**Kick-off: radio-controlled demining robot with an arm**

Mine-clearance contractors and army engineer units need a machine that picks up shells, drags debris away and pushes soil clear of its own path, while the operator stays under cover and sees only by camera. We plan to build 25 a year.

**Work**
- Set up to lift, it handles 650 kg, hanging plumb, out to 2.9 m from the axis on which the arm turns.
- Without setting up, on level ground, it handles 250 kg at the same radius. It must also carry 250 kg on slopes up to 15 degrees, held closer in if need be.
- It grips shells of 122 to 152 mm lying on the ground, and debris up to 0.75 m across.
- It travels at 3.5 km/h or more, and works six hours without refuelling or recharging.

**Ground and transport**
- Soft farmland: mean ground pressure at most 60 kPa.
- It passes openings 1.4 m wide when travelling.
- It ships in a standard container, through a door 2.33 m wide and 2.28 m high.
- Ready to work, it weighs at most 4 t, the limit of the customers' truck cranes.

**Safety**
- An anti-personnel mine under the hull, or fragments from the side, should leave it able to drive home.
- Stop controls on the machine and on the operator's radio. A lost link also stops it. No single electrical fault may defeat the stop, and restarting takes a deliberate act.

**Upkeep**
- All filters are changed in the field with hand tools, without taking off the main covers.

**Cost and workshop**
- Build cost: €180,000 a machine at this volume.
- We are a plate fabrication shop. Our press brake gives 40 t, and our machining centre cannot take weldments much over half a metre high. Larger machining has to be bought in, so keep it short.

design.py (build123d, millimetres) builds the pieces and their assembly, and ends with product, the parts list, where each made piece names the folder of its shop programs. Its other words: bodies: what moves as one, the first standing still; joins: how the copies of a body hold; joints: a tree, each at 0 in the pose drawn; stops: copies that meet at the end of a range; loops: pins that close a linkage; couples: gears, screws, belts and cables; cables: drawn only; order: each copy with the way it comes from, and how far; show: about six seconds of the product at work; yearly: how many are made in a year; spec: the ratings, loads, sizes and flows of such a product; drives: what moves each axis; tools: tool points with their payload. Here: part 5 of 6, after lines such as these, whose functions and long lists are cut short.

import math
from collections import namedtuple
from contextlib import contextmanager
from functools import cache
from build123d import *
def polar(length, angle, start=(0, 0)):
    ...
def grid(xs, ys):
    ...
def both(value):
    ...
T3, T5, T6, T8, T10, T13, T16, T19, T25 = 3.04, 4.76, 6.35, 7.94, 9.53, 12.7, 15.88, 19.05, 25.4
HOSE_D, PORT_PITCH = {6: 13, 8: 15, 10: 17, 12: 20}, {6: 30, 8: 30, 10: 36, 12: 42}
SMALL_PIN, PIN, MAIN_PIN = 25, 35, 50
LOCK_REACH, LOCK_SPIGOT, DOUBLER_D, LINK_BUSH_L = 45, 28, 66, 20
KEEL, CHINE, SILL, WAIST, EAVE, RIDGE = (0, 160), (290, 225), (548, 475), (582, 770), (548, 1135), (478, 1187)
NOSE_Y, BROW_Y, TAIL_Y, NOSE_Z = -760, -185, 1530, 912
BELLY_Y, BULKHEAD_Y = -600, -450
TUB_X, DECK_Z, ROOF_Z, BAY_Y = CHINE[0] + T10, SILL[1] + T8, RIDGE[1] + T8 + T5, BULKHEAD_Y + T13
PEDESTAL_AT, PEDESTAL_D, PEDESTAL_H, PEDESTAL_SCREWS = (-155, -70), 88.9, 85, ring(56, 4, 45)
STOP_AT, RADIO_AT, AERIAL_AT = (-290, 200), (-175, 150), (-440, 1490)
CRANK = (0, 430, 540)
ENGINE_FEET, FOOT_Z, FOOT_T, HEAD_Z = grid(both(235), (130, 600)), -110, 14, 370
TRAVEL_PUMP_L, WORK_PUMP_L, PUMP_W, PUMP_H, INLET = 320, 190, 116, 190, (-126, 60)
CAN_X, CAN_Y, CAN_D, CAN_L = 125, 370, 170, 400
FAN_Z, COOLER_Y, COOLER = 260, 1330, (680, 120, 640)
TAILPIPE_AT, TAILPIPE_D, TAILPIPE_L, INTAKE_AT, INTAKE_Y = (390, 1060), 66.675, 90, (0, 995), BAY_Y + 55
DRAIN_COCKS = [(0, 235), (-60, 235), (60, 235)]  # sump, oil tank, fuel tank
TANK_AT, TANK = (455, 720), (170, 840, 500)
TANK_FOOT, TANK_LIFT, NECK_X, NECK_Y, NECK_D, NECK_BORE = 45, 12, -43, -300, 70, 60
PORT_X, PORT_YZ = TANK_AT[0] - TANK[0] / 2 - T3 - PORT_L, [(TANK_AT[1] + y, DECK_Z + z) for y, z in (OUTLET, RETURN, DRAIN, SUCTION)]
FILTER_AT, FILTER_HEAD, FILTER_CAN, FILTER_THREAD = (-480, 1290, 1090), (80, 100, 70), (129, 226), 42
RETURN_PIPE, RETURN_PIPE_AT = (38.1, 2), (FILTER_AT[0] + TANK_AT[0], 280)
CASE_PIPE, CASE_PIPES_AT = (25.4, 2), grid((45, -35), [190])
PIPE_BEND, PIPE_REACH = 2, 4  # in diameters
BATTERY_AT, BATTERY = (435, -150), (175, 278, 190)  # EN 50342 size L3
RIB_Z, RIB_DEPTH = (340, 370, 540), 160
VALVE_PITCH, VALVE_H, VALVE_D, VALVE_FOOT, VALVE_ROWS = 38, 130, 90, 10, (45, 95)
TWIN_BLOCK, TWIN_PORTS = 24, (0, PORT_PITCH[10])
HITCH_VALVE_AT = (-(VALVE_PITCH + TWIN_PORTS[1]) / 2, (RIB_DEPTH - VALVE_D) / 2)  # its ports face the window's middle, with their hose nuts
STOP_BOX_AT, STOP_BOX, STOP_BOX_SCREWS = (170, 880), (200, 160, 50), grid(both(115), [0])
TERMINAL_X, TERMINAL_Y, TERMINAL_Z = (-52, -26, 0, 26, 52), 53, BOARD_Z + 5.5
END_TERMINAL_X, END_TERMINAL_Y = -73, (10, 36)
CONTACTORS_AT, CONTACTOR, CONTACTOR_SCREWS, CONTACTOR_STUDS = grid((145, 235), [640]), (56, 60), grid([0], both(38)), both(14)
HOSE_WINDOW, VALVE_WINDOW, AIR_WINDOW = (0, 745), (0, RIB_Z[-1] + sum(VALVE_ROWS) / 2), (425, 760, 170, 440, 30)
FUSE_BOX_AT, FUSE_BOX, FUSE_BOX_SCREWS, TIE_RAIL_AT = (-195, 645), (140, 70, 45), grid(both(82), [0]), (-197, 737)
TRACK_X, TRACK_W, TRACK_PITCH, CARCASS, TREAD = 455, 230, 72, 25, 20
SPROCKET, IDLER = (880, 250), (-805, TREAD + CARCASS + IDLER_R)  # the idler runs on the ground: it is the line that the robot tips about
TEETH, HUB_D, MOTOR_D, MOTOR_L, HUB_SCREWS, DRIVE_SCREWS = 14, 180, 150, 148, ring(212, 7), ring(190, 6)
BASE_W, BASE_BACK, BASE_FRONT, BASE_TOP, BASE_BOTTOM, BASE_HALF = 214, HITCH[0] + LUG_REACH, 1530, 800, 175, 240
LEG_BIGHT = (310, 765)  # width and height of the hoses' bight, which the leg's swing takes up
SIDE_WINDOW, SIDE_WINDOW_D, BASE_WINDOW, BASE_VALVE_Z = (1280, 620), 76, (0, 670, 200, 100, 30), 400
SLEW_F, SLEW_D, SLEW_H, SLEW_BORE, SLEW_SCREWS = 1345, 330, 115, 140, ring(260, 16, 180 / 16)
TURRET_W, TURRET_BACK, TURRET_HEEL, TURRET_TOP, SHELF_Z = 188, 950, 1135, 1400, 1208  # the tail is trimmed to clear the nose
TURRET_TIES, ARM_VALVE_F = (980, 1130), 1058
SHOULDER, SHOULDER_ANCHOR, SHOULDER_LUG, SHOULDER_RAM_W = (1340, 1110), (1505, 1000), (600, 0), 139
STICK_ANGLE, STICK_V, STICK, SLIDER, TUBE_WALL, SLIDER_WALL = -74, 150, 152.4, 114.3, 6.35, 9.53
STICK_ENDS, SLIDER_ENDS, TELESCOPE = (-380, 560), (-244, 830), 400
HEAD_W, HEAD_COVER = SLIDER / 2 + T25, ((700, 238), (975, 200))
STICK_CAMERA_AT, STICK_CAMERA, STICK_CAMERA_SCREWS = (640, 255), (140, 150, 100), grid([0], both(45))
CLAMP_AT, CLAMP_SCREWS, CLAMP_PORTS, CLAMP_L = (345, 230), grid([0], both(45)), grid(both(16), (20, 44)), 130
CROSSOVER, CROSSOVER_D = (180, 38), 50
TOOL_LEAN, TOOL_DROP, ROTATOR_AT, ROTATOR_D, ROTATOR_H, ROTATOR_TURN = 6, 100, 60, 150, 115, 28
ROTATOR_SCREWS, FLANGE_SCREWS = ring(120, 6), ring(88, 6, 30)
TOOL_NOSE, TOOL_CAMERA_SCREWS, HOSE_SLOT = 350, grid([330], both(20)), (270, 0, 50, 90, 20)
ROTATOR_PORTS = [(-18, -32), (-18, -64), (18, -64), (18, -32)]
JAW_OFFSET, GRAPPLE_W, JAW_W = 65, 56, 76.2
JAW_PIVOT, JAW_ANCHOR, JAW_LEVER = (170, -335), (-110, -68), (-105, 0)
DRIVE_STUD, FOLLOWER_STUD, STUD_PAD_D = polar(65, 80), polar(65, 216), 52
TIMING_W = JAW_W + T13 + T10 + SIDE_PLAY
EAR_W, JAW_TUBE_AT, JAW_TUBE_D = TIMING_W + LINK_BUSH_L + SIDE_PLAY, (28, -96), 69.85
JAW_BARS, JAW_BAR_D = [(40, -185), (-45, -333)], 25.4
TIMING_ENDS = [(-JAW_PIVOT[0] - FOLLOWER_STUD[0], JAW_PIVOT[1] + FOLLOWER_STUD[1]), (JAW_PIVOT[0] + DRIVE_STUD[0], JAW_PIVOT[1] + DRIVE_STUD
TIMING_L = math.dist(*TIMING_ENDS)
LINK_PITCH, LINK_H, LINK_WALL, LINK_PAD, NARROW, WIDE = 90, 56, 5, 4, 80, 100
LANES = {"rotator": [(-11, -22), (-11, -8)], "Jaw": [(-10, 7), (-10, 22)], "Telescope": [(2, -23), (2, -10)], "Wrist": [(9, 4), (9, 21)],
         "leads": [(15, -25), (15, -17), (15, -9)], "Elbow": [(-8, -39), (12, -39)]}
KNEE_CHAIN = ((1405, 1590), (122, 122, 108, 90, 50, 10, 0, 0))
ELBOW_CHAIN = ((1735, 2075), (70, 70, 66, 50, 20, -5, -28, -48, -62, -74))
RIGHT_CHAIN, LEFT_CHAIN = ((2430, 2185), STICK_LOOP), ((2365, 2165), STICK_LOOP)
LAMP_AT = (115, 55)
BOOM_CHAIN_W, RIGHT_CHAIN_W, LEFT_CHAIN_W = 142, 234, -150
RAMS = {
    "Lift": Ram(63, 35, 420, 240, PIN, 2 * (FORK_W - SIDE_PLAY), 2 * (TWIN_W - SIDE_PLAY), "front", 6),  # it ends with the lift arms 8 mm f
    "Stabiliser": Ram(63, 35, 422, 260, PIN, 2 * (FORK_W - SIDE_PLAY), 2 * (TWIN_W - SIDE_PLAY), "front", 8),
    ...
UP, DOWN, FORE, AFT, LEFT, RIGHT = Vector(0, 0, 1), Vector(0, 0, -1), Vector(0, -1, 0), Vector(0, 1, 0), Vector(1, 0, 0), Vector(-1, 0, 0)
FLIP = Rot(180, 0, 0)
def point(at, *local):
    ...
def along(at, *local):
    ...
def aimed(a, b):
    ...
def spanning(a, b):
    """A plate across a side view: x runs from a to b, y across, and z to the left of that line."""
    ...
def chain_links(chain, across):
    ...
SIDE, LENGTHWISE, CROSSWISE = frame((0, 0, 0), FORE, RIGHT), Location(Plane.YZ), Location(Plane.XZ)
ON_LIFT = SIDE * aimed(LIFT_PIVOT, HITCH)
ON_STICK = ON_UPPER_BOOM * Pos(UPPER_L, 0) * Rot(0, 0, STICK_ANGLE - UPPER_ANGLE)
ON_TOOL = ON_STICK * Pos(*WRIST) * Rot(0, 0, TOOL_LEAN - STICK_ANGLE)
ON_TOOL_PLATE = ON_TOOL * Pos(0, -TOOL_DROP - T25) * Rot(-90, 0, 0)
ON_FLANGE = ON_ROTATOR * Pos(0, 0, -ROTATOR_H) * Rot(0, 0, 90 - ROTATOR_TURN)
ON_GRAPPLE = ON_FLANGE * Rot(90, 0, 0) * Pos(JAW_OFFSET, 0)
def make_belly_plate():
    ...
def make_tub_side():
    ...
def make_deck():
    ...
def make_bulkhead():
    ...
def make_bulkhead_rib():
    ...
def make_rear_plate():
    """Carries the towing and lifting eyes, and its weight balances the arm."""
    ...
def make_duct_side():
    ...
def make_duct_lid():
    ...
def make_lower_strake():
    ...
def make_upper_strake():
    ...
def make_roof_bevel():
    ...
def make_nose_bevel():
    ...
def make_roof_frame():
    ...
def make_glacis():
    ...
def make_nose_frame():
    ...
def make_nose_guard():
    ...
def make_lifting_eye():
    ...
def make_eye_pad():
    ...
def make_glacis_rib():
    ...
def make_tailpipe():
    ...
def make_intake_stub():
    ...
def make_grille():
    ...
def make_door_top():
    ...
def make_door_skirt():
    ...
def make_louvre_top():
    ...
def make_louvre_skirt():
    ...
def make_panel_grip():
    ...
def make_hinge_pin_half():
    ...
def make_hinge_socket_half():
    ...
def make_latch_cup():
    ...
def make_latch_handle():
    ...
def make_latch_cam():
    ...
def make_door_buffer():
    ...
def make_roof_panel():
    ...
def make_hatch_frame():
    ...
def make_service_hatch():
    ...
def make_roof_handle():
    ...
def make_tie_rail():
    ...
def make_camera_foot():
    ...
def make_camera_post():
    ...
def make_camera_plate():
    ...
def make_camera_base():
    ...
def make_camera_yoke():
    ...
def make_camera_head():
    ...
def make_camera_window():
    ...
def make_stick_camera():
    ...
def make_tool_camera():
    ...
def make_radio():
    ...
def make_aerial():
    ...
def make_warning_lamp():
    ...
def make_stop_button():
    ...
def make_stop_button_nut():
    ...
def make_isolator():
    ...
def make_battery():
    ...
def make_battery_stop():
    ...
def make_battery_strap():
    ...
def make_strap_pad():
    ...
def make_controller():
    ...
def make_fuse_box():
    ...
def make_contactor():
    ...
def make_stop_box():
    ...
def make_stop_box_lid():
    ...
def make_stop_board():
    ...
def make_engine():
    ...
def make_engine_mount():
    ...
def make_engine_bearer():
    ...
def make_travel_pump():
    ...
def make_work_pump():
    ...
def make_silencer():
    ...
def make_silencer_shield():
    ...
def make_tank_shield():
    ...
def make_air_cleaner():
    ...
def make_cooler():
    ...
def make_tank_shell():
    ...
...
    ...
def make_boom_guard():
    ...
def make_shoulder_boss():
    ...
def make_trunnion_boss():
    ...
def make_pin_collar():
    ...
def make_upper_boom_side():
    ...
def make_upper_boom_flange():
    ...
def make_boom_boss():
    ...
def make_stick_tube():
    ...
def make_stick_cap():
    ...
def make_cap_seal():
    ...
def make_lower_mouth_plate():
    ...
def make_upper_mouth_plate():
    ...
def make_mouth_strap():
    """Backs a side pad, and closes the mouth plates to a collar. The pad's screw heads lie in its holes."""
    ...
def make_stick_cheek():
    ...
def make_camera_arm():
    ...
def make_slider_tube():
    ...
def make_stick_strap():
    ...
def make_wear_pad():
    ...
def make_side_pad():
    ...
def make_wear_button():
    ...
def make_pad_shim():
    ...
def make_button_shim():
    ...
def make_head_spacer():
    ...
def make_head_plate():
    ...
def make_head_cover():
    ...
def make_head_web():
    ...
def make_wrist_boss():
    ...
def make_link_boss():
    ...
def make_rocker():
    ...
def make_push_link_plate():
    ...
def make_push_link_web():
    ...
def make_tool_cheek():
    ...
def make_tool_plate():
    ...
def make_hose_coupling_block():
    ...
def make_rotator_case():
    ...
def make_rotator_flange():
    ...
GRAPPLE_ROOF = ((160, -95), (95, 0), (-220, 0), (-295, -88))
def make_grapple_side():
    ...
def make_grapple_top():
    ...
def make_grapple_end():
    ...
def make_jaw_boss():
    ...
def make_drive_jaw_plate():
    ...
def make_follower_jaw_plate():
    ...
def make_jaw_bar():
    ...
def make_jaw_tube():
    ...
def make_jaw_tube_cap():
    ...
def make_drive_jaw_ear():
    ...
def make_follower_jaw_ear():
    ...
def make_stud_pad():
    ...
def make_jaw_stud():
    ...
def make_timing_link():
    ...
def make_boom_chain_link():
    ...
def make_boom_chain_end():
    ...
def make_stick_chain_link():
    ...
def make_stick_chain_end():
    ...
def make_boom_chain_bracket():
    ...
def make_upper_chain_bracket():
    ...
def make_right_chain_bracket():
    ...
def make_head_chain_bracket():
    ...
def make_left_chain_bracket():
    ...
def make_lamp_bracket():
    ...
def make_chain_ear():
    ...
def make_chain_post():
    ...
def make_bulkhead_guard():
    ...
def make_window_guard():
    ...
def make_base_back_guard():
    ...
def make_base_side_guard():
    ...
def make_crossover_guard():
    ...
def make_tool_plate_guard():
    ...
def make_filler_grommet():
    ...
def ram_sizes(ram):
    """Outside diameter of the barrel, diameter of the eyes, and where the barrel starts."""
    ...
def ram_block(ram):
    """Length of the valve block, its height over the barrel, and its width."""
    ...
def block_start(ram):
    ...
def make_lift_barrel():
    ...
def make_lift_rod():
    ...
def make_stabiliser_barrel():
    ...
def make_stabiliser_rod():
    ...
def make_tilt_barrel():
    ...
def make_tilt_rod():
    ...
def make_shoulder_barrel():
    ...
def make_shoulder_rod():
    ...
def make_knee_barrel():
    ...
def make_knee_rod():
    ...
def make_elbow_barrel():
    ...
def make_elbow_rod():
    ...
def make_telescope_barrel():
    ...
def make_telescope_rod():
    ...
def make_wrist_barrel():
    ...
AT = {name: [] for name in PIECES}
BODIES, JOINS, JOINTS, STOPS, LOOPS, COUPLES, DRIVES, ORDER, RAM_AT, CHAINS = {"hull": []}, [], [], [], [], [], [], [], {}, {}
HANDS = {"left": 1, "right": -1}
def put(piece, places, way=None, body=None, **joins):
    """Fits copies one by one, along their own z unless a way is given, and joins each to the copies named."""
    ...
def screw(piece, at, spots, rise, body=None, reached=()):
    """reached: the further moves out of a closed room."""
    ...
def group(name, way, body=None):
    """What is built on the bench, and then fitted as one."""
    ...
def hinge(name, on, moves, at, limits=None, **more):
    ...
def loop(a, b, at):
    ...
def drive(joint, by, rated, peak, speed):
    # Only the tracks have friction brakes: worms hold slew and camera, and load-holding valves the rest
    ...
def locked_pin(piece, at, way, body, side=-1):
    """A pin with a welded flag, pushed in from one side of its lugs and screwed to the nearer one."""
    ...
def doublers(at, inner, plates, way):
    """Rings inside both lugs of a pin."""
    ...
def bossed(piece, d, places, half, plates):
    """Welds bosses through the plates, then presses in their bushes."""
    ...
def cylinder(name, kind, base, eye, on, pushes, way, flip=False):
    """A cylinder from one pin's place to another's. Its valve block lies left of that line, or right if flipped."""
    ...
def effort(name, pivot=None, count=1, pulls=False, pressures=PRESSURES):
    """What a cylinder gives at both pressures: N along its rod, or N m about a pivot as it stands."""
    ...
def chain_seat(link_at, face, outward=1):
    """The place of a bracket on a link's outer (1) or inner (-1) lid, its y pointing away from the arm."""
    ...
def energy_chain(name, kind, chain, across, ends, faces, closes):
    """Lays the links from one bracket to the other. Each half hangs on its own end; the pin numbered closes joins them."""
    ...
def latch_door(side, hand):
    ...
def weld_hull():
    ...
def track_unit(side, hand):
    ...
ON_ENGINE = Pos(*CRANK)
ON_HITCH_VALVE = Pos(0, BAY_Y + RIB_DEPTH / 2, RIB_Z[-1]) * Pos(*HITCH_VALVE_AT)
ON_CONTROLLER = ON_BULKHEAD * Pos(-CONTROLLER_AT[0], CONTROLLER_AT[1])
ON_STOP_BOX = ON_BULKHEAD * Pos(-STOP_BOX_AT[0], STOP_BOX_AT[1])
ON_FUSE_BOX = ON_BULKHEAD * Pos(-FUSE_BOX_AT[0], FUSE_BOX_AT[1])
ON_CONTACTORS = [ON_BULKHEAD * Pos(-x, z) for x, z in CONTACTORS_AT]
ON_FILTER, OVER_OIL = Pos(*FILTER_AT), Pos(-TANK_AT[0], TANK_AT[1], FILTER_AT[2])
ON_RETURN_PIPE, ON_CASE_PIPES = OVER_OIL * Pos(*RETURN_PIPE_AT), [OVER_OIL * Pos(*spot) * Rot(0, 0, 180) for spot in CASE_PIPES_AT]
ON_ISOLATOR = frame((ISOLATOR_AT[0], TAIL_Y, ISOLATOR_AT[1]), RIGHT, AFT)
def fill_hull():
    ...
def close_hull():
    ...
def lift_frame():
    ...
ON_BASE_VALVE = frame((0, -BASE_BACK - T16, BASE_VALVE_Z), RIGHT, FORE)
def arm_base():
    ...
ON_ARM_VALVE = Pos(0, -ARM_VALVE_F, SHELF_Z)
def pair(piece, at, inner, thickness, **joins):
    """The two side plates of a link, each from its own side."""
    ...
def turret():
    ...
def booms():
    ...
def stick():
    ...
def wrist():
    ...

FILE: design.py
def grapple():
    down = along(ON_GRAPPLE, 0, -1, 0)
    jaws = {"drive jaw": (ON_GRAPPLE * Pos(*JAW_PIVOT), DRIVE_STUD), "follower jaw": (ON_GRAPPLE * Rot(0, 180, 0) * Pos(*JAW_PIVOT), FOLLOWER_STUD)}
    lever = jaws["drive jaw"][0] * Pos(*JAW_LEVER)
    with group("grapple body", down, "grapple"):
        top = put("Grapple top", ON_FLANGE * Pos(0, 0, -T25))
        sides = pair("Grapple side", ON_GRAPPLE, GRAPPLE_W, T10, weld=top)
        doublers(ON_GRAPPLE * Pos(*JAW_ANCHOR), GRAPPLE_W, sides, down * 3.5)
        for at in (ON_GRAPPLE * spanning(*GRAPPLE_ROOF[1::-1]) * Pos(0, 0, -T6), ON_GRAPPLE * spanning(*GRAPPLE_ROOF[2:])):
            put("Grapple end", at, -down, weld=sides)
        bossed("Jaw boss", PIN, [at for at, _ in jaws.values()], 75, sides)
    screw("Screw M12x45", ON_FLANGE * FLIP, FLANGE_SCREWS, T25, "grapple")
    ram = cylinder("jaw", "Jaw", ON_GRAPPLE * Pos(*JAW_ANCHOR), lever, "grapple", "drive jaw", along(ON_GRAPPLE, 0.2, -1, 0))
    locked_pin("Grapple pin", ON_GRAPPLE * Pos(*JAW_ANCHOR), "jaw anchor", "grapple")
    for name, (at, stud) in jaws.items():
        with group(name, along(at, 1, 0, 0), name):
            first = put(f"{name.capitalize()} plate", at * Pos(0, 0, -JAW_W - T13))
            bars = put("Jaw bar", [at * Pos(*p, -JAW_W - T13) for p in JAW_BARS], weld=first)
            tube = put("Jaw tube", at * Pos(*JAW_TUBE_AT, -EAR_W - T16), weld=first)
            second = put(f"{name.capitalize()} plate", at * Pos(0, 0, JAW_W), weld=bars + tube)
            for side, end in ((second, Pos()), (first, FLIP)):
                put("Stud pad", at * Pos(*stud) * end * Pos(0, 0, JAW_W + T13), weld=side)
            pair(f"{name.capitalize()} ear", at, EAR_W, T16, weld=tube)
            pair("Jaw tube cap", at * Pos(*JAW_TUBE_AT), EAR_W + T16, T3, weld=tube)
        locked_pin("Jaw pin", at, "jaw", name, -1 if name == "drive jaw" else 1)
    locked_pin("Boom pin", lever, "jaw lever", "drive jaw")
    timing = ON_GRAPPLE * aimed(*TIMING_ENDS)
    for name, end in (("front timing link", Pos()), ("rear timing link", FLIP)):
        at = timing * end * Pos(0, 0, TIMING_W)
        with group(name, [along(timing, 125, 0, 0), along(timing, 0, 120, 0), along(at, 0, 0, 300)], name):
            put("Link bush", [at, at * Pos(TIMING_L, 0)], press=put("Timing link", at * Pos(0, 0, (LINK_BUSH_L - T19) / 2)))
        hinge(name, "drive jaw", name, at * Pos(TIMING_L, 0, LINK_BUSH_L / 2))
        loop(name, "follower jaw", at * Pos(0, 0, LINK_BUSH_L / 2))
    for (name, (at, stud)), side in grid(jaws.items(), both(1)):
        locked_pin("Jaw stud", at * Pos(*stud, side * (JAW_W + EAR_W + T16) / 2), name, name, side)
    hinge("jaws", "grapple", "drive jaw", jaws["drive jaw"][0], [-3, 65])
    hinge("follower jaw", "grapple", "follower jaw", jaws["follower jaw"][0])
    drive("jaws", ram, *effort("jaw", jaws["drive jaw"][0], pulls=True), 22)


ON_COUPLINGS = ON_STICK * Pos(*CLAMP_AT, HEAD_W + T13)
ON_LAMP = chain_seat(chain_links(LEFT_CHAIN, LEFT_CHAIN_W)[-1], 1, -1) * Pos(*LAMP_AT, T8)


def chains():
    put("Hose coupling block", ON_COUPLINGS, body="slider")
    screw("Screw M6x12", ON_COUPLINGS, CLAMP_SCREWS, 4, "slider")
    energy_chain("knee chain", "Stick", KNEE_CHAIN, BOOM_CHAIN_W, ("lower boom", "upper boom"), (-1, -1), 3)
    energy_chain("elbow chain", "Boom", ELBOW_CHAIN, BOOM_CHAIN_W, ("upper boom", "stick"), (-1, 1), 6)
    energy_chain("right chain", "Stick", RIGHT_CHAIN, RIGHT_CHAIN_W, ("stick", "slider"), (1, 1), 11)
    energy_chain("left chain", "Stick", LEFT_CHAIN, LEFT_CHAIN_W, ("stick", "slider"), (1, 1), 11)
    put("Warning lamp", ON_LAMP, body="slider")


with group("hull", UP):
    weld_hull()
latch_door("left", 1)
latch_door("right", -1)
lift_frame()
track_unit("left", 1)
track_unit("right", -1)
fill_hull()
arm_base()
turret()
booms()
stick()
wrist()
grapple()
chains()
close_hull()


# ---------------------------------------------------------------- hoses and cables
HOSE, TRAVEL_HOSE, FUEL_HOSE, MAIN_HOSE, SUCTION_HOSE, CHARGE_HOSE, WATER_HOSE, DUCT, LEAD, BATTERY_LEAD = HOSE_D[6], 19, 19, 25, 62, 36, 38, 50, 7, 12
RETURN_HOSE, CASE_HOSE, FILTER_HOSE = 36, 34, 48
RAM_HOSE = {kind: HOSE_D[ram.line] for kind, ram in RAMS.items()}
CABLES = []


def route(d, *corners, finish="black rubber", tied=False):
    """A hose or cable through corners (body, point), each rounded. A leg moves with the body of the corner that it leaves;
    tied: the corners are clamped to their bodies, and the legs between them flex."""
    legs = [b - a for (_, a), (_, b) in zip(corners, corners[1:])]
    turns = [0, *[math.tan(math.radians(a.get_angle(b)) / 2) + 1e-6 for a, b in zip(legs, legs[1:])], 0]
    through = [[*corners[0], legs[0].normalized()]]
    for k, (body, corner) in enumerate(corners[1:], 1):
        near = [(body if tied else corners[k - 1][0], k - 1, -1), (body, k, 1)] if k < len(legs) else [(body, k - 1, 0)]
        back = min(4 * d + 70, *[legs[j].length * turns[k] / (turns[j] + turns[j + 1] or 1) for _, j, _ in near])
        for carrier, j, sign in near:
            spot = corner + legs[j].normalized() * (sign * back)
            if (spot - through[-1][1]).length < 3 and len(through) > 1:
                through.pop()
            if (spot - through[-1][1]).length >= 3:
                through.append([carrier, spot, legs[j].normalized()])
    CABLES.append({"d": d, "finish": finish, "through": through})


def via(body, at, *spots):
    return [(body, point(at, *spot)) for spot in spots]


def in_hull(*spots):
    return via("hull", Pos(), *spots)


def on_engine(*spots):
    return via("hull", ON_ENGINE, *spots)


def to_ram(name, side, lead=55):
    """The last leg into one of the two ports in a cylinder's valve block."""
    kind, at = RAM_AT[name]
    tube, (length, height, _) = ram_sizes(RAMS[kind])[0], ram_block(RAMS[kind])
    x, y = {"front": (1, 0), "rear": (-1, 0), "top": (0, 1)}[RAMS[kind].ports]
    port = at * Pos(block_start(RAMS[kind]) + length * (1 + x) / 2, (tube + height * (1 + y)) / 2, side * PORT_PITCH[RAMS[kind].line] / 2)
    return via(f"{name} barrel", port, (x * lead, y * lead, 0), (0, 0, 0))


def from_valve(body, at, section, row, lead, aside=0):
    """The first leg from a work port; sections count from the middle of the bank."""
    x = section * VALVE_PITCH + aside
    return via(body, at, (x, -VALVE_D / 2, row), (x, -VALVE_D / 2 - lead, row))


def from_twin(body, at, section, row, lead, hand):
    return from_valve(body, at * Pos(0, -TWIN_BLOCK), section, row, lead, TWIN_PORTS[hand > 0])


def in_chain(name, lane, before, after):
    """The corners along one lane of a chain, from so far before its first pin to so far after its last."""
    links = CHAINS[name]
    corners = via(*links[0], (-before, *lane), (-12, *lane), (LINK_PITCH / 2, *lane))
    for (_, last), (body, at) in zip(links, links[1:]):
        way = along(last.inverse() * at, 1, 0, 0)
        corners += via(body, at, (lane[0] * way.Y / (1 + way.X), *lane), (LINK_PITCH / 2, *lane))
    return corners + via(*links[-1], (LINK_PITCH, *lane), (LINK_PITCH + after, *lane))

def pipe_engine():
    cooler = COOLER_Y - COOLER[1] / 2
    (port_y, low), (_, high), drain, (_, suction) = PORT_YZ
    can_z, pump_y = HEAD_Z + CAN_D / 2 + 12, CRANK[1] - TRAVEL_PUMP_L - WORK_PUMP_L / 2
    route(DUCT, *in_hull(*[(INTAKE_AT[0], y, INTAKE_AT[1]) for y in (INTAKE_Y - 5, -150)]), *on_engine(*[(-CAN_X - 32, y, can_z) for y in (-130, CAN_Y - CAN_L / 2)]))  # cool air
    route(DUCT, *on_engine((32 - CAN_X, CAN_Y - CAN_L / 2, can_z), (32 - CAN_X, -10, can_z), (225, -10, 280), (225, 290, 280)))  # intake
    route(DUCT, *on_engine((240, 415, 345), (170, 415, 425)), finish="stainless steel")  # the exhaust pipes are lagged
    route(DUCT, *on_engine((CAN_X + 30, CAN_Y + CAN_L / 2, can_z + 25), (CAN_X + 30, 670, can_z + 25)),
          *in_hull(*[(TAILPIPE_AT[0], y, TAILPIPE_AT[1]) for y in (1215, 1315, TAIL_Y - 45)]), finish="stainless steel")
    for x, z in ((170, 320), (150, 20)):  # coolant
        route(WATER_HOSE, *on_engine((x, 590, z), (300, 590, z), (300, cooler - CRANK[1], z)))
    route(FUEL_HOSE, *in_hull((PORT_X, port_y, low), (250, port_y, low), (250, port_y, 790), (-208, port_y, 790)), *on_engine((-208, 105, 250)))  # to the fuel filter
    route(FUEL_HOSE, *on_engine((170, 135, 343), (250, 135, 343)), *in_hull((250, port_y, high), (PORT_X, port_y, high)))
    starts = [on_engine((0, 640, -245), (0, 800, -245)), *[in_hull((PORT_X * hand, *drain), (245 * hand, *drain), (200 * hand, 1200, 330)) for hand in both(1)]]
    for start, (x, z) in zip(starts, DRAIN_COCKS):
        route(FUEL_HOSE, *start, *in_hull((x, TAIL_Y - 180, z), (x, TAIL_Y - 55, z)))
    route(SUCTION_HOSE, *in_hull((-PORT_X, port_y, suction), (INLET[0], port_y, suction), (INLET[0], pump_y + INLET[1], suction)))
    middle, belly = CRANK[1] - TRAVEL_PUMP_L / 2, CRANK[2] - PUMP_H / 2
    route(CHARGE_HOSE, *in_hull((-20, pump_y, belly), (-20, pump_y, belly - 130), (-20, middle, belly - 130), (-20, middle, belly)))  # from the work pump's inlet to the charge pump
    for y, pipe in zip((middle, pump_y + 55), ON_CASE_PIPES):  # each pump's case drains from its top straight to the tank, past cooler and filter
        mouth = point(pipe, 0, PIPE_REACH * CASE_PIPE[0], 0)
        route(CASE_HOSE, *in_hull((0, y, belly + PUMP_H), (0, y, 900), (-300, y, 900), (-300, y + 170, mouth.Z), (mouth.X, y + 370, mouth.Z), mouth))
    for hand, middle in ((1, -TRAVEL_PUMP_L / 4), (-1, -TRAVEL_PUMP_L * 3 / 4)):
        for side in both(1):  # the closed loop of each track
            x, y, end = hand * (180 + 15 * side), CRANK[1] + middle + 25 * side, (SPROCKET[0] - 28 * side, SPROCKET[1] + 25)
            route(TRAVEL_HOSE, *in_hull((hand * PUMP_W / 2, y, 500), (x, y, 500), (x, y, end[1]), (x, *end), (hand * (TRACK_X - MOTOR_L), *end)))
            x, end = hand * (140 + 7 * side), (SPROCKET[0] - 14 * side, SPROCKET[1] + 50)  # its brake line and its case drain
            route(HOSE, *in_hull((hand * PUMP_W / 2, y, 470), (x, y, 470), (x, y, end[1]), (x, *end), (hand * (TRACK_X - MOTOR_L), *end)))
    route(MAIN_HOSE, *in_hull((PUMP_W / 2, pump_y, low), (160, pump_y, low)), *via("hull", ON_HITCH_VALVE, (160 - HITCH_VALVE_AT[0], 0, 45), (56, 0, 45)))
    route(RETURN_HOSE, *via("hull", ON_HITCH_VALVE, (-56, 0, 45), (-295 - HITCH_VALVE_AT[0], 0, 45)), *in_hull(*[(-295, *yz) for yz in ((0, 525), (700, 525), (950, 600), (cooler, 600))]))
    route(FILTER_HOSE, *in_hull((-COOLER[0] / 2, *FILTER_AT[1:])), *via("hull", ON_FILTER, (FILTER_HEAD[0] / 2, 0, 0)))
    route(FILTER_HOSE, *via("hull", ON_FILTER, (0, -FILTER_HEAD[1] / 2, 0)), *via("hull", ON_RETURN_PIPE, (0, PIPE_REACH * RETURN_PIPE[0], 0)))


def across_hitch(x, z=0):
    """From the bulkhead's window over the torsion tube to the arm base's, with a bight for the lift."""
    return [*in_hull((x, BULKHEAD_Y - 45, HOSE_WINDOW[1] + z)), *via("lift frame", ON_LIFT, (290, 76 + z / 3, -x), (470, z / 3 - 45, -x)), *via("base", SIDE, (BASE_BACK - 45, BASE_WINDOW[1] + z, -x))]


def up_turret(x):
    """Through the slewing drive's bore to the underside of the arm valve."""
    return [*via("base", SIDE, (SLEW_F - 10, BASE_WINDOW[1], -x)), *via("turret", SIDE, (SLEW_F - 10, 1005, -x), (ARM_VALVE_F, 1040, -x), (ARM_VALVE_F, SHELF_Z, -x))]


def to_window(x):
    """From the top of the hitch valve to the bulkhead's upper window."""
    return [*via("hull", ON_HITCH_VALVE, (x, 25, VALVE_H), (x, 25, HOSE_WINDOW[1] - RIB_Z[-1])), *in_hull((x, BAY_Y + 15, HOSE_WINDOW[1]))]


def pipe_hitch():
    f, z = SIDE_WINDOW
    for side, row in zip(both(1), VALVE_ROWS):
        x = 15 * side
        route(MAIN_HOSE, *to_window(x), *across_hitch(x), *up_turret(x), tied=True)
        x = 42 * side
        route(TRAVEL_HOSE, *to_window(x), *across_hitch(x),
              *via("base", ON_BASE_VALVE, (-x, BASE_VALVE_Z - BASE_WINDOW[1], 240), (-x, 0, 240), (-x, 0, VALVE_H)), tied=True)
        route(RAM_HOSE["Tilt"], *from_valve("hull", ON_HITCH_VALVE, 0, row, 320), *to_ram("tilt", side))
        for name, hand in HANDS.items():
            route(RAM_HOSE["Lift"], *from_twin("hull", ON_HITCH_VALVE, 1, row, 230, hand), *via("hull", SIDE, (695 + 10 * side, 440, -85 * hand)), *to_ram(f"{name} lift", side, 80))
            out = [(f + 10 * side, up, -w * hand) for w, up in ((140, z + 10), (LEG_BIGHT[0], z + 10), (LEG_BIGHT[0], LEG_BIGHT[1] + 8 * side))]
            route(RAM_HOSE["Stabiliser"], *from_valve("base", ON_BASE_VALVE, -hand, row, 185), *via("base", SIDE, *out), *to_ram(f"{name} stabiliser", side, 240 + 8 * side))
        port = (-SLEW_F + 195 - 20 * side, BASE_TOP + WORM[1])
        route(HOSE_D[10], *from_valve("base", ON_BASE_VALVE, 0, row, 165), *via("base", SIDE, *[(f + 10 * side, z - 10, w) for w in (140, 285)]),
              *via("base", Pos(), (-285, *port), (WORM[0] - 42, *port)))  # slew motor


def up_arm(section, row, lane, after, aside=0):
    """From the arm valve through a bight, which the shoulder's travel takes up, and through the knee chain."""
    v, w = lane[0], BOOM_CHAIN_W + lane[1] + (WIDE - NARROW) / 2
    return [*from_valve("turret", ON_ARM_VALVE, section, row, 90, aside), *via("turret", SIDE, (1100 + v, 1065 + v, w), (1258 - v, 1065 + v, w), (1275 - v, 1230 + v, w)),
            *via("lower boom", SIDE, (1390 - v, 1280 + v, w)), *in_chain("knee chain", (v, w - BOOM_CHAIN_W), 55, after)]


def to_stick(section, row, lane, after, aside=0):
    return [*up_arm(section, row, lane, 0, aside)[:-1], *in_chain("elbow chain", lane, 77 - 0.7 * lane[0], after)]


def past_wrist(v, w, sag=0):
    """Down the side of the slider's head, and in a bight, which the wrist's curl takes up, to the nose of the tool plate."""
    return [*via("slider", ON_STICK, (540, 300 + v, w), (840, 60 + v - sag, w)), *via("tool", ON_TOOL, (40, -35 + v, w), (300, -30 + v, w))]


def pipe_arm():
    for k, (side, row) in enumerate(zip(both(1), VALVE_ROWS)):
        aside = {kind: side * PORT_PITCH[ram.line] / 2 for kind, ram in RAMS.items()}
        for name, hand in HANDS.items():
            bight = [(*spot, aside["Shoulder"] - SHOULDER_RAM_W * hand) for spot in ((1200, 1160), (1050, 985), (1310, 985))]
            route(RAM_HOSE["Shoulder"], *from_twin("turret", ON_ARM_VALVE, 3, row, 90 + 10 * side, hand), *via("turret", SIDE, *bight), *to_ram(f"{name} shoulder", side, 50))
        w = aside["Knee"] - 2 * VALVE_PITCH
        route(RAM_HOSE["Knee"], *from_valve("turret", ON_ARM_VALVE, 2, row, 90), *via("turret", SIDE, (1103, 1030, w), (1248, 1030, w)), *to_ram("knee", side, 115))
        route(RAM_HOSE["Elbow"], *up_arm(1, row, LANES["Elbow"][k], 70 - 11 * side), *via("upper boom", SIDE, (1680 - 11 * side, 2230, 140)), *to_ram("elbow", side, 95 - 11 * side))
        u, v, w = CROSSOVER[0] + 3 + 9 * side, CROSSOVER[1] + 7, -128 - 7 * side  # back along the left cheek: the elbow's chain sweeps the right one
        across = [(u, v, at) for at in (BOOM_CHAIN_W + LANES["Telescope"][k][1], STICK / 2, -STICK / 2, w)]
        route(RAM_HOSE["Telescope"], *to_stick(0, row, LANES["Telescope"][k], 25), *via("stick", ON_STICK, *across, (STICK_ENDS[0] - 82 - 7 * side, v, w)),
              *to_ram("telescope", -side, 155 + 7 * side))
        u, v = CROSSOVER[0] + 9 * side, CROSSOVER[1] - 8
        route(RAM_HOSE["Wrist"], *to_stick(-1, row, LANES["Wrist"][k], 109 + 9 * side), *via("stick", ON_STICK, (u, v, 80), (u, v, LEFT_CHAIN_W - 9 * side)), *in_chain("left chain", (0, -9 * side), 70, 130),
              *via("slider", ON_STICK, (470 + 9 * side, 335, -150), (470 + 9 * side, 443 + 9 * side, aside["Wrist"])), *to_ram("wrist", side))
        for section, v, d, lane in zip((-2, -3), both(16), (HOSE, RAM_HOSE["Jaw"]), (LANES["rotator"][k], LANES["Jaw"][k])):
            z, (port_y, port_z) = 32 + 12 * side, ROTATOR_PORTS[2 * (v > 0) + k]
            route(d, *to_stick(section, row, lane, 125), *in_chain("right chain", (2, lane[1]), 100, 40), *via("slider", ON_COUPLINGS, (-CLAMP_L / 2 - 40, v, z), (-CLAMP_L / 2, v, z)))
            route(d, *via("slider", ON_COUPLINGS, (CLAMP_L / 2, v, z), (CLAMP_L / 2 + 35, v, z)), *past_wrist(v / 2, 136 + 8 * side),
                  *via("tool", ON_TOOL_PLATE, (HOSE_SLOT[0] + 10, -lane[1], 80), (HOSE_SLOT[0], -port_y, port_z), (ROTATOR_AT + 90, -port_y, port_z)))
        loop_out = [(*spot, aside["Jaw"]) for spot in ((59 - JAW_OFFSET, 15), (90, 15), (125, 15), (240, -150), (190, -215))]
        route(RAM_HOSE["Jaw"], *via("grapple", ON_GRAPPLE, *loop_out), *to_ram("jaw", side, 30))


def at_board(number, edge, lead=110):
    """The leg from one of the stop board's terminals out through the box: edge 1 is the upper row."""
    return via("hull", ON_STOP_BOX, *[(TERMINAL_X[number], y * edge, TERMINAL_Z) for y in (TERMINAL_Y + 3, STOP_BOX[1] / 2, TERMINAL_Y + lead)])


def at_controller(x, edge, lead=40):
    return via("hull", ON_CONTROLLER, (x, 92 * edge, 26), (x, (92 + lead) * edge, 26))


def at_fuses(x, lead, row=15):
    return via("hull", ON_FUSE_BOX, (x, row, FUSE_BOX[2]), (x, row, FUSE_BOX[2] + lead))


def at_contactor(number, stud, lead):
    return via("hull", ON_CONTACTORS[number] * Pos(CONTACTOR_STUDS[stud], 0, CONTACTOR[1]), (0, 0, 0), (0, 0, lead))


def at_coil(number, angle, z, lead):
    """The leg from a contactor's side, where the leads of its coil and its mirror contact leave."""
    return via("hull", ON_CONTACTORS[number], *[(*polar(CONTACTOR[0] / 2 + out, angle), z) for out in (0, lead)])


def wire_contactors():
    red = "red rubber"
    coil, mirror_loop = [via("hull", ON_STOP_BOX, *[(x, y, TERMINAL_Z) for x in (END_TERMINAL_X - 3, -STOP_BOX[0] / 2, -lead)]) for y, lead in zip(END_TERMINAL_Y, (135, 150))]
    route(LEAD, *at_fuses(-55, 200, -15), *at_contactor(0, 1, 185)[::-1], finish=red)  # W25
    route(LEAD, *at_contactor(0, 0, 35), *at_contactor(1, 1, 35)[::-1], finish=red)  # W26
    route(LEAD, *at_contactor(1, 0, 85), *in_hull((200, -290, 782), (-100, -300, 782)), *at_controller(-66, -1, 55)[::-1], finish=red)  # W3
    route(LEAD, *at_board(2, -1, 80), *at_coil(0, 90, 22, 35)[::-1])  # W27
    route(LEAD, *coil, *at_coil(1, 135, 22, 70)[::-1])  # W28
    route(LEAD, *mirror_loop, *at_coil(1, 180, 22, 57)[::-1])  # W29
    route(LEAD, at_coil(1, 0, 22, 0)[0], at_coil(0, 180, 22, 0)[0])  # W30


def wire_up():
    x, top, (front, rear) = BATTERY_AT[0] - 55, DECK_Z + BATTERY[2] + 18, [BATTERY_AT[1] + y for y in both(105)]
    red = "red rubber"
    route(BATTERY_LEAD, *in_hull((-x, rear, top), (-x, rear, 740), (x, rear, 740), (x, rear, top)), finish=red)  # series link
    route(BATTERY_LEAD, *in_hull((x, front, top), (x, front, 770), (120, 0, 770)), *on_engine((120, 90, 215)))  # minus to the engine block
    route(BATTERY_LEAD, *in_hull((-x, front, top), (-x, front, 770), (-250, front, 770)), *at_fuses(55, 110)[::-1], finish=red)  # to the main fuse
    route(BATTERY_LEAD, *at_fuses(0, 300), *on_engine((-215, -40, 170), (-215, 125, 30), (-215, 190, 30)), finish=red)  # from the starter to the feed fuse
    route(BATTERY_LEAD, *at_fuses(-28, 300), *on_engine((-120, 0, 215), (-120, 90, 215)))  # minus bar to the engine block
    route(BATTERY_LEAD, *at_fuses(28, 240), *in_hull((-325, 0, 770), (-325, 1170, 720)), *via("hull", ON_ISOLATOR, (10, 0, -260), (10, 0, -55)), finish=red)
    route(BATTERY_LEAD, *via("hull", ON_ISOLATOR, (-10, 0, -55), (-10, 0, -250)), *in_hull((-310, 1170, 670)), *on_engine((-285, 330, 130), (-215, 330, 63)), finish=red)  # to the starter
    route(BATTERY_LEAD, *at_fuses(40, 300, -15), *on_engine((-240, -40, 130), (-240, 250, 170), (-240, 400, 170)), finish=red)  # alternator, on the batteries' side of the isolator
    xs = [STOP_BOX_AT[0] - x for x in TERMINAL_X]
    route(LEAD, *at_board(0, -1, 105), *in_hull((xs[0], -290, 722), (-80, -290, 722)), *at_fuses(-55, 100)[::-1], finish=red)  # W1
    route(LEAD, *at_board(1, -1, 105), *in_hull((xs[1], -100, 790)), *on_engine((60, 0, 280), (60, 110, 300)))  # W2
    for number, (z, plug, lead) in enumerate(((757, -55, 45), (770, -74, 35)), 3):  # W23, W4
        route(LEAD, *at_board(number, -1, STOP_BOX_AT[1] - TERMINAL_Y - z), *in_hull((xs[number], -300, z + 40), (-100, -300, z + 40)), *at_controller(plug, -1, lead)[::-1])
    under = RIDGE[1] - 70
    to_roof = [(at_board(0, 1, 130), STOP_AT, 3.5, -47), (at_board(3, 1, 115), STOP_AT, -3.5, -47),  # W5 twice
               (at_board(1, 1, 125), RADIO_AT, 10, 0), (at_board(2, 1, 120), RADIO_AT, 3, 0), (at_board(4, 1, 110), RADIO_AT, -4, 0),  # W6 twice, W24
               (at_controller(-22, 1, 130), RADIO_AT, -11, 0), (at_controller(22, 1, 120), PEDESTAL_AT, 0, PEDESTAL_H + T6)]  # W7, W8
    for start, (x, y), aside, z in to_roof:
        route(LEAD, *start, *in_hull((x + aside, y, under - 5), (x + aside, y, ROOF_Z + z)))
    route(LEAD, *via("hull", Pos(*RADIO_AT), (0, 8, ROOF_Z), (0, 8, under + 25)), *via("hull", Pos(*AERIAL_AT), (0, 0, under + 25), (0, 0, ROOF_Z - 14)))  # aerial lead
    ends = [on_engine((-130, y, 190), (-130, y, PUMP_H / 2 + 12), (-85, y, PUMP_H / 2 + 12)) for y in (-TRAVEL_PUMP_L / 4, -TRAVEL_PUMP_L * 3 / 4, -TRAVEL_PUMP_L - WORK_PUMP_L / 2)]  # W9 to W11
    ends.append(on_engine((-60, 0, 280), (-60, 110, 300)))  # W12
    for hand in HANDS.values():  # W13 to W16
        ends.append(in_hull((255 * hand, -120, 700), (255 * hand, -120, 330), (255 * hand, SPROCKET[0], 275), ((TRACK_X - MOTOR_L) * hand, SPROCKET[0], 275)))
        x, y, z = (TANK_AT[0] - 10) * hand, TANK_AT[1] + NECK_Y - 25, DECK_Z + TANK_LIFT + TANK[2] + 35
        ends.append(in_hull((x, 200, z + 40), (x, y, z + 40), (x, y, z)))
    for k, end in enumerate(ends):
        x = 11 * k - 11
        route(LEAD, *at_controller(x, -1), *via("hull", ON_CONTROLLER, (x, -132, 200)), *end)
    route(LEAD, *at_controller(-22, -1, 80), *via("hull", ON_HITCH_VALVE, (-38, -25, VALVE_H + 38), (-38, -25, VALVE_H)))  # W17
    window = HOSE_WINDOW[1] + 24
    route(LEAD, *at_controller(-33, -1), *in_hull((-100, BAY_Y + 90, window), (0, BAY_Y + 60, window)), *across_hitch(0, 24),
          *via("base", ON_BASE_VALVE, (0, BASE_VALVE_Z - BASE_WINDOW[1] - 24, 90), (0, -120, 190), (0, 0, 190), (0, 0, VALVE_H)), tied=True)  # W18
    route(LEAD, *at_controller(-44, -1), *in_hull((-60, BAY_Y + 35, HOSE_WINDOW[1])), *across_hitch(-60), *up_turret(-45), tied=True)  # W19
    row, (u, w) = VALVE_H - 10, STICK_CAMERA_AT
    route(LEAD, *to_stick(0, row, LANES["leads"][2], 60), *via("stick", ON_STICK, (260, 60, 100), (u, 60, 100), (u, 45, w - STICK_CAMERA[1] / 2)))  # W20
    lamp = via("slider", ON_LAMP, (50, -20, -55), (0, 0, -55), (0, 0, -10))
    camera = [*via("slider", ON_STICK, (350, 250, -125)), *past_wrist(0, -135, 70), *via("tool", ON_TOOL_PLATE, (TOOL_NOSE + 40, 0, 70), (TOOL_NOSE + 40, 0, 19))]
    for side, after, end in ((-1, 75, lamp), (1, 100, camera)):  # W21, W22
        route(LEAD, *to_stick(0, row, LANES["leads"][side > 0], 109 + 4 * side, 10 * side), *via("stick", ON_STICK * Pos(*CROSSOVER), (4 * side, 10, 88), (4 * side, 10, LEFT_CHAIN_W - 4 * side)),
              *in_chain("left chain", (15, -4 * side), 105, after), *end)


pipe_engine()
pipe_hitch()
pipe_arm()
wire_up()
wire_contactors()

if __name__ == "__main__":
    assembly = Compound(children=[
        *[at * make_belly_plate() for at in AT["Belly plate"]],  # Belly plate
        *[at * make_tub_side() for at in AT["Tub side"]],  # Tub side
        *[at * make_deck() for at in AT["Deck"]],  # Deck
        *[at * make_bulkhead() for at in AT["Bulkhead"]],  # Bulkhead
        *[at * make_bulkhead_rib() for at in AT["Bulkhead rib"]],  # Bulkhead rib
        *[at * make_rear_plate() for at in AT["Rear plate"]],  # Rear plate
        *[at * make_duct_side() for at in AT["Duct side"]],  # Duct side
        *[at * make_duct_lid() for at in AT["Duct lid"]],  # Duct lid
        *[at * make_lower_strake() for at in AT["Lower strake"]],  # Lower strake
        *[at * make_upper_strake() for at in AT["Upper strake"]],  # Upper strake
        *[at * make_roof_bevel() for at in AT["Roof bevel"]],  # Roof bevel
        *[at * make_nose_bevel() for at in AT["Nose bevel"]],  # Nose bevel
        *[at * make_roof_frame() for at in AT["Roof frame"]],  # Roof frame
        *[at * make_glacis() for at in AT["Glacis"]],  # Glacis
        *[at * make_nose_frame() for at in AT["Nose frame"]],  # Nose frame
        *[at * make_nose_guard() for at in AT["Nose guard"]],  # Nose guard
        *[at * make_lifting_eye() for at in AT["Lifting eye"]],  # Lifting eye
        *[at * make_eye_pad() for at in AT["Eye pad"]],  # Eye pad
        *[at * make_glacis_rib() for at in AT["Glacis rib"]],  # Glacis rib
        *[at * make_tailpipe() for at in AT["Tailpipe"]],  # Tailpipe
        *[at * make_intake_stub() for at in AT["Intake stub"]],  # Intake stub
        *[at * make_grille() for at in AT["Grille"]],  # Grille
        *[at * make_door_top() for at in AT["Door top"]],  # Door top
        *[at * make_door_skirt() for at in AT["Door skirt"]],  # Door skirt
        *[at * make_louvre_top() for at in AT["Louvre top"]],  # Louvre top
        *[at * make_louvre_skirt() for at in AT["Louvre skirt"]],  # Louvre skirt
        *[at * make_panel_grip() for at in AT["Panel grip"]],  # Panel grip
        *[at * make_hinge_pin_half() for at in AT["Hinge pin half"]],  # Hinge pin half
        *[at * make_hinge_socket_half() for at in AT["Hinge socket half"]],  # Hinge socket half
        *[at * make_latch_cup() for at in AT["Latch cup"]],  # Latch cup
        *[at * make_latch_handle() for at in AT["Latch handle"]],  # Latch handle
        *[at * make_latch_cam() for at in AT["Latch cam"]],  # Latch cam
        *[at * make_door_buffer() for at in AT["Door buffer"]],  # Door buffer
        *[at * make_roof_panel() for at in AT["Roof panel"]],  # Roof panel
        *[at * make_hatch_frame() for at in AT["Hatch frame"]],  # Hatch frame
        *[at * make_service_hatch() for at in AT["Service hatch"]],  # Service hatch
        *[at * make_roof_handle() for at in AT["Roof handle"]],  # Roof handle
        *[at * make_tie_rail() for at in AT["Tie rail"]],  # Tie rail
        *[at * make_camera_foot() for at in AT["Camera foot"]],  # Camera foot
        *[at * make_camera_post() for at in AT["Camera post"]],  # Camera post
        *[at * make_camera_plate() for at in AT["Camera plate"]],  # Camera plate
        *[at * make_camera_base() for at in AT["Camera base"]],  # Camera base
        *[at * make_camera_yoke() for at in AT["Camera yoke"]],  # Camera yoke
        *[at * make_camera_head() for at in AT["Camera head"]],  # Camera head
        *[at * make_camera_window() for at in AT["Camera window"]],  # Camera window
        *[at * make_stick_camera() for at in AT["Stick camera"]],  # Stick camera
        *[at * make_tool_camera() for at in AT["Tool camera"]],  # Tool camera
        *[at * make_radio() for at in AT["Radio"]],  # Radio
        *[at * make_aerial() for at in AT["Aerial"]],  # Aerial
        *[at * make_warning_lamp() for at in AT["Warning lamp"]],  # Warning lamp
        *[at * make_stop_button() for at in AT["Stop button"]],  # Stop button
        *[at * make_stop_button_nut() for at in AT["Stop button nut"]],  # Stop button nut
        *[at * make_isolator() for at in AT["Isolator"]],  # Isolator
        *[at * make_battery() for at in AT["Battery"]],  # Battery
        *[at * make_battery_stop() for at in AT["Battery stop"]],  # Battery stop
        *[at * make_battery_strap() for at in AT["Battery strap"]],  # Battery strap
        *[at * make_strap_pad() for at in AT["Strap pad"]],  # Strap pad
        *[at * make_controller() for at in AT["Controller"]],  # Controller
        *[at * make_fuse_box() for at in AT["Fuse box"]],  # Fuse box
        *[at * make_contactor() for at in AT["Contactor"]],  # Contactor
        *[at * make_stop_box() for at in AT["Stop box"]],  # Stop box
        *[at * make_stop_box_lid() for at in AT["Stop box lid"]],  # Stop box lid
        *[at * make_stop_board() for at in AT["Stop board"]],  # Stop board
        *[at * make_engine() for at in AT["Engine"]],  # Engine
        *[at * make_engine_mount() for at in AT["Engine mount"]],  # Engine mount
        *[at * make_engine_bearer() for at in AT["Engine bearer"]],  # Engine bearer
        *[at * make_travel_pump() for at in AT["Travel pump"]],  # Travel pump
        *[at * make_work_pump() for at in AT["Work pump"]],  # Work pump
        *[at * make_silencer() for at in AT["Silencer"]],  # Silencer
        *[at * make_silencer_shield() for at in AT["Silencer shield"]],  # Silencer shield
        *[at * make_tank_shield() for at in AT["Tank shield"]],  # Tank shield
        *[at * make_air_cleaner() for at in AT["Air cleaner"]],  # Air cleaner
        *[at * make_cooler() for at in AT["Cooler"]],  # Cooler
        *[at * make_tank_shell() for at in AT["Tank shell"]],  # Tank shell
        *[at * make_oil_tank_shell() for at in AT["Oil tank shell"]],  # Oil tank shell
        *[at * make_tank_baffle() for at in AT["Tank baffle"]],  # Tank baffle
        *[at * make_return_pipe() for at in AT["Return pipe"]],  # Return pipe
        *[at * make_case_drain_pipe() for at in AT["Case drain pipe"]],  # Case drain pipe
        *[at * make_filter_head() for at in AT["Filter head"]],  # Filter head
        *[at * make_filter_can() for at in AT["Filter can"]],  # Filter can
        *[at * make_filter_bracket() for at in AT["Filter bracket"]],  # Filter bracket
        *[at * make_tank_wall() for at in AT["Tank wall"]],  # Tank wall
        *[at * make_oil_tank_wall() for at in AT["Oil tank wall"]],  # Oil tank wall
        *[at * make_filler_pipe() for at in AT["Filler pipe"]],  # Filler pipe
        *[at * make_tank_end() for at in AT["Tank end"]],  # Tank end
        *[at * make_tank_neck() for at in AT["Tank neck"]],  # Tank neck
        *[at * make_tank_seal() for at in AT["Tank seal"]],  # Tank seal
        *[at * make_oil_port() for at in AT["Oil port"]],  # Oil port
        *[at * make_fuel_port() for at in AT["Fuel port"]],  # Fuel port
        *[at * make_drain_cock() for at in AT["Drain cock"]],  # Drain cock
        *[at * make_tank_cap() for at in AT["Tank cap"]],  # Tank cap
        *[at * make_tank_filter() for at in AT["Tank filter"]],  # Tank filter
        *[at * make_level_sender() for at in AT["Level sender"]],  # Level sender
        *[at * make_hitch_valve() for at in AT["Hitch valve"]],  # Hitch valve
        *[at * make_base_valve() for at in AT["Base valve"]],  # Base valve
        *[at * make_arm_valve() for at in AT["Arm valve"]],  # Arm valve
        *[at * make_track() for at in AT["Track"]],  # Track
        *[at * make_outer_track_plate() for at in AT["Outer track plate"]],  # Outer track plate
        *[at * make_inner_track_plate() for at in AT["Inner track plate"]],  # Inner track plate
        *[at * make_drive_doubler() for at in AT["Drive doubler"]],  # Drive doubler
        *[at * make_track_frame_top() for at in AT["Track frame top"]],  # Track frame top
        *[at * make_track_frame_web() for at in AT["Track frame web"]],  # Track frame web
        *[at * make_fork_rib() for at in AT["Fork rib"]],  # Fork rib
        *[at * make_fork_tie() for at in AT["Fork tie"]],  # Fork tie
        *[at * make_outrigger() for at in AT["Outrigger"]],  # Outrigger
        *[at * make_outrigger_pad() for at in AT["Outrigger pad"]],  # Outrigger pad
        *[at * make_yoke_arm() for at in AT["Yoke arm"]],  # Yoke arm
        *[at * make_yoke_bridge() for at in AT["Yoke bridge"]],  # Yoke bridge
        *[at * make_idler_guide() for at in AT["Idler guide"]],  # Idler guide
        *[at * make_guide_flange() for at in AT["Guide flange"]],  # Guide flange
        *[at * make_track_adjuster() for at in AT["Track adjuster"]],  # Track adjuster
        *[at * make_travel_motor() for at in AT["Travel motor"]],  # Travel motor
        *[at * make_travel_hub() for at in AT["Travel hub"]],  # Travel hub
        *[at * make_sprocket() for at in AT["Sprocket"]],  # Sprocket
        *[at * make_track_roller() for at in AT["Track roller"]],  # Track roller
        *[at * make_track_roller_axle() for at in AT["Track roller axle"]],  # Track roller axle
        *[at * make_carrier_roller() for at in AT["Carrier roller"]],  # Carrier roller
        *[at * make_carrier_roller_axle() for at in AT["Carrier roller axle"]],  # Carrier roller axle
        *[at * make_idler() for at in AT["Idler"]],  # Idler
        *[at * make_idler_axle() for at in AT["Idler axle"]],  # Idler axle
        *[at * make_hitch_lug() for at in AT["Hitch lug"]],  # Hitch lug
        *[at * make_tilt_lug() for at in AT["Tilt lug"]],  # Tilt lug
        *[at * make_lift_arm_plate() for at in AT["Lift arm plate"]],  # Lift arm plate
        *[at * make_lift_bar() for at in AT["Lift bar"]],  # Lift bar
        *[at * make_lift_bar_cap() for at in AT["Lift bar cap"]],  # Lift bar cap
        *[at * make_fork_boss() for at in AT["Fork boss"]],  # Fork boss
        *[at * make_base_side() for at in AT["Base side"]],  # Base side
        *[at * make_base_back() for at in AT["Base back"]],  # Base back
        *[at * make_base_rib() for at in AT["Base rib"]],  # Base rib
        *[at * make_base_gusset() for at in AT["Base gusset"]],  # Base gusset
        *[at * make_blade_gusset() for at in AT["Blade gusset"]],  # Blade gusset
        *[at * make_base_top() for at in AT["Base top"]],  # Base top
        *[at * make_slew_seat() for at in AT["Slew seat"]],  # Slew seat
        *[at * make_apron() for at in AT["Apron"]],  # Apron
        *[at * make_blade() for at in AT["Blade"]],  # Blade
        *[at * make_blade_rail() for at in AT["Blade rail"]],  # Blade rail
        *[at * make_lashing_loop() for at in AT["Lashing loop"]],  # Lashing loop
        *[at * make_blade_lip() for at in AT["Blade lip"]],  # Blade lip
        *[at * make_cutting_edge() for at in AT["Cutting edge"]],  # Cutting edge
        *[at * make_stabiliser_wing() for at in AT["Stabiliser wing"]],  # Stabiliser wing
        *[at * make_leg_plate() for at in AT["Leg plate"]],  # Leg plate
        *[at * make_leg_web() for at in AT["Leg web"]],  # Leg web
        *[at * make_foot_pad() for at in AT["Foot pad"]],  # Foot pad
        *[at * make_foot_ear() for at in AT["Foot ear"]],  # Foot ear
        *[at * make_slew_housing() for at in AT["Slew housing"]],  # Slew housing
        *[at * make_slew_ring() for at in AT["Slew ring"]],  # Slew ring
        *[at * make_slew_stop() for at in AT["Slew stop"]],  # Slew stop
        *[at * make_slew_dog() for at in AT["Slew dog"]],  # Slew dog

        *[at * make_turret_floor() for at in AT["Turret floor"]],  # Turret floor
        *[at * make_turret_cheek() for at in AT["Turret cheek"]],  # Turret cheek
        *[at * make_turret_lug() for at in AT["Turret lug"]],  # Turret lug
        *[at * make_anchor_doubler() for at in AT["Anchor doubler"]],  # Anchor doubler
        *[at * make_shoulder_pad() for at in AT["Shoulder pad"]],  # Shoulder pad
        *[at * make_valve_shelf() for at in AT["Valve shelf"]],  # Valve shelf
        *[at * make_turret_back() for at in AT["Turret back"]],  # Turret back
        *[at * make_turret_tie() for at in AT["Turret tie"]],  # Turret tie
        *[at * make_valve_lid() for at in AT["Valve lid"]],  # Valve lid
        *[at * make_lower_boom_side() for at in AT["Lower boom side"]],  # Lower boom side
        *[at * make_lower_boom_back() for at in AT["Lower boom back"]],  # Lower boom back
        *[at * make_boom_spine() for at in AT["Boom spine"]],  # Boom spine
        *[at * make_spine_cap() for at in AT["Spine cap"]],  # Spine cap
        *[at * make_boom_guard() for at in AT["Boom guard"]],  # Boom guard
        *[at * make_shoulder_boss() for at in AT["Shoulder boss"]],  # Shoulder boss
        *[at * make_trunnion_boss() for at in AT["Trunnion boss"]],  # Trunnion boss
        *[at * make_pin_collar() for at in AT["Pin collar"]],  # Pin collar
        *[at * make_upper_boom_side() for at in AT["Upper boom side"]],  # Upper boom side
        *[at * make_upper_boom_flange() for at in AT["Upper boom flange"]],  # Upper boom flange
        *[at * make_boom_boss() for at in AT["Boom boss"]],  # Boom boss
        *[at * make_stick_tube() for at in AT["Stick tube"]],  # Stick tube
        *[at * make_stick_cap() for at in AT["Stick cap"]],  # Stick cap
        *[at * make_cap_seal() for at in AT["Cap seal"]],  # Cap seal
        *[at * make_lower_mouth_plate() for at in AT["Lower mouth plate"]],  # Lower mouth plate
        *[at * make_upper_mouth_plate() for at in AT["Upper mouth plate"]],  # Upper mouth plate
        *[at * make_mouth_strap() for at in AT["Mouth strap"]],  # Mouth strap
        *[at * make_stick_cheek() for at in AT["Stick cheek"]],  # Stick cheek
        *[at * make_camera_arm() for at in AT["Camera arm"]],  # Camera arm
        *[at * make_slider_tube() for at in AT["Slider tube"]],  # Slider tube
        *[at * make_stick_strap() for at in AT["Stick strap"]],  # Stick strap
        *[at * make_wear_pad() for at in AT["Wear pad"]],  # Wear pad
        *[at * make_side_pad() for at in AT["Side pad"]],  # Side pad
        *[at * make_wear_button() for at in AT["Wear button"]],  # Wear button
        *[at * make_pad_shim() for at in AT["Pad shim"]],  # Pad shim
        *[at * make_button_shim() for at in AT["Button shim"]],  # Button shim
        *[at * make_head_spacer() for at in AT["Head spacer"]],  # Head spacer
        *[at * make_head_plate() for at in AT["Head plate"]],  # Head plate
        *[at * make_head_cover() for at in AT["Head cover"]],  # Head cover
        *[at * make_head_web() for at in AT["Head web"]],  # Head web
        *[at * make_wrist_boss() for at in AT["Wrist boss"]],  # Wrist boss
        *[at * make_link_boss() for at in AT["Link boss"]],  # Link boss
        *[at * make_rocker() for at in AT["Rocker"]],  # Rocker
        *[at * make_push_link_plate() for at in AT["Push link plate"]],  # Push link plate
        *[at * make_push_link_web() for at in AT["Push link web"]],  # Push link web
        *[at * make_tool_cheek() for at in AT["Tool cheek"]],  # Tool cheek
        *[at * make_tool_plate() for at in AT["Tool plate"]],  # Tool plate
        *[at * make_hose_coupling_block() for at in AT["Hose coupling block"]],  # Hose coupling block
        *[at * make_rotator_case() for at in AT["Rotator case"]],  # Rotator case
        *[at * make_rotator_flange() for at in AT["Rotator flange"]],  # Rotator flange
        *[at * make_grapple_side() for at in AT["Grapple side"]],  # Grapple side
        *[at * make_grapple_top() for at in AT["Grapple top"]],  # Grapple top
        *[at * make_grapple_end() for at in AT["Grapple end"]],  # Grapple end
        *[at * make_jaw_boss() for at in AT["Jaw boss"]],  # Jaw boss
        *[at * make_drive_jaw_plate() for at in AT["Drive jaw plate"]],  # Drive jaw plate
        *[at * make_follower_jaw_plate() for at in AT["Follower jaw plate"]],  # Follower jaw plate
        *[at * make_jaw_bar() for at in AT["Jaw bar"]],  # Jaw bar
        *[at * make_jaw_tube() for at in AT["Jaw tube"]],  # Jaw tube
        *[at * make_jaw_tube_cap() for at in AT["Jaw tube cap"]],  # Jaw tube cap
        *[at * make_drive_jaw_ear() for at in AT["Drive jaw ear"]],  # Drive jaw ear
        *[at * make_follower_jaw_ear() for at in AT["Follower jaw ear"]],  # Follower jaw ear
        *[at * make_stud_pad() for at in AT["Stud pad"]],  # Stud pad
        *[at * make_jaw_stud() for at in AT["Jaw stud"]],  # Jaw stud
        *[at * make_timing_link() for at in AT["Timing link"]],  # Timing link
        *[at * make_boom_chain_link() for at in AT["Boom chain link"]],  # Boom chain link
        *[at * make_boom_chain_end() for at in AT["Boom chain end"]],  # Boom chain end
        *[at * make_stick_chain_link() for at in AT["Stick chain link"]],  # Stick chain link
        *[at * make_stick_chain_end() for at in AT["Stick chain end"]],  # Stick chain end
        *[at * make_boom_chain_bracket() for at in AT["Boom chain bracket"]],  # Boom chain bracket
        *[at * make_upper_chain_bracket() for at in AT["Upper chain bracket"]],  # Upper chain bracket
        *[at * make_right_chain_bracket() for at in AT["Right chain bracket"]],  # Right chain bracket
        *[at * make_head_chain_bracket() for at in AT["Head chain bracket"]],  # Head chain bracket
        *[at * make_left_chain_bracket() for at in AT["Left chain bracket"]],  # Left chain bracket
        *[at * make_lamp_bracket() for at in AT["Lamp bracket"]],  # Lamp bracket
        *[at * make_chain_ear() for at in AT["Chain ear"]],  # Chain ear
        *[at * make_chain_post() for at in AT["Chain post"]],  # Chain post
        *[at * make_bulkhead_guard() for at in AT["Bulkhead guard"]],  # Bulkhead guard
        *[at * make_window_guard() for at in AT["Window guard"]],  # Window guard
        *[at * make_base_back_guard() for at in AT["Base back guard"]],  # Base back guard
        *[at * make_base_side_guard() for at in AT["Base side guard"]],  # Base side guard
        *[at * make_crossover_guard() for at in AT["Crossover guard"]],  # Crossover guard
        *[at * make_tool_plate_guard() for at in AT["Tool plate guard"]],  # Tool plate guard
        *[at * make_filler_grommet() for at in AT["Filler grommet"]],  # Filler grommet
        *[at * make_lift_barrel() for at in AT["Lift barrel"]],  # Lift barrel
        *[at * make_lift_rod() for at in AT["Lift rod"]],  # Lift rod
        *[at * make_stabiliser_barrel() for at in AT["Stabiliser barrel"]],  # Stabiliser barrel
        *[at * make_stabiliser_rod() for at in AT["Stabiliser rod"]],  # Stabiliser rod
        *[at * make_tilt_barrel() for at in AT["Tilt barrel"]],  # Tilt barrel
        *[at * make_tilt_rod() for at in AT["Tilt rod"]],  # Tilt rod
        *[at * make_shoulder_barrel() for at in AT["Shoulder barrel"]],  # Shoulder barrel
        *[at * make_shoulder_rod() for at in AT["Shoulder rod"]],  # Shoulder rod
        *[at * make_knee_barrel() for at in AT["Knee barrel"]],  # Knee barrel
        *[at * make_knee_rod() for at in AT["Knee rod"]],  # Knee rod
        *[at * make_elbow_barrel() for at in AT["Elbow barrel"]],  # Elbow barrel
        *[at * make_elbow_rod() for at in AT["Elbow rod"]],  # Elbow rod
        *[at * make_telescope_barrel() for at in AT["Telescope barrel"]],  # Telescope barrel
        *[at * make_telescope_rod() for at in AT["Telescope rod"]],  # Telescope rod
        *[at * make_wrist_barrel() for at in AT["Wrist barrel"]],  # Wrist barrel
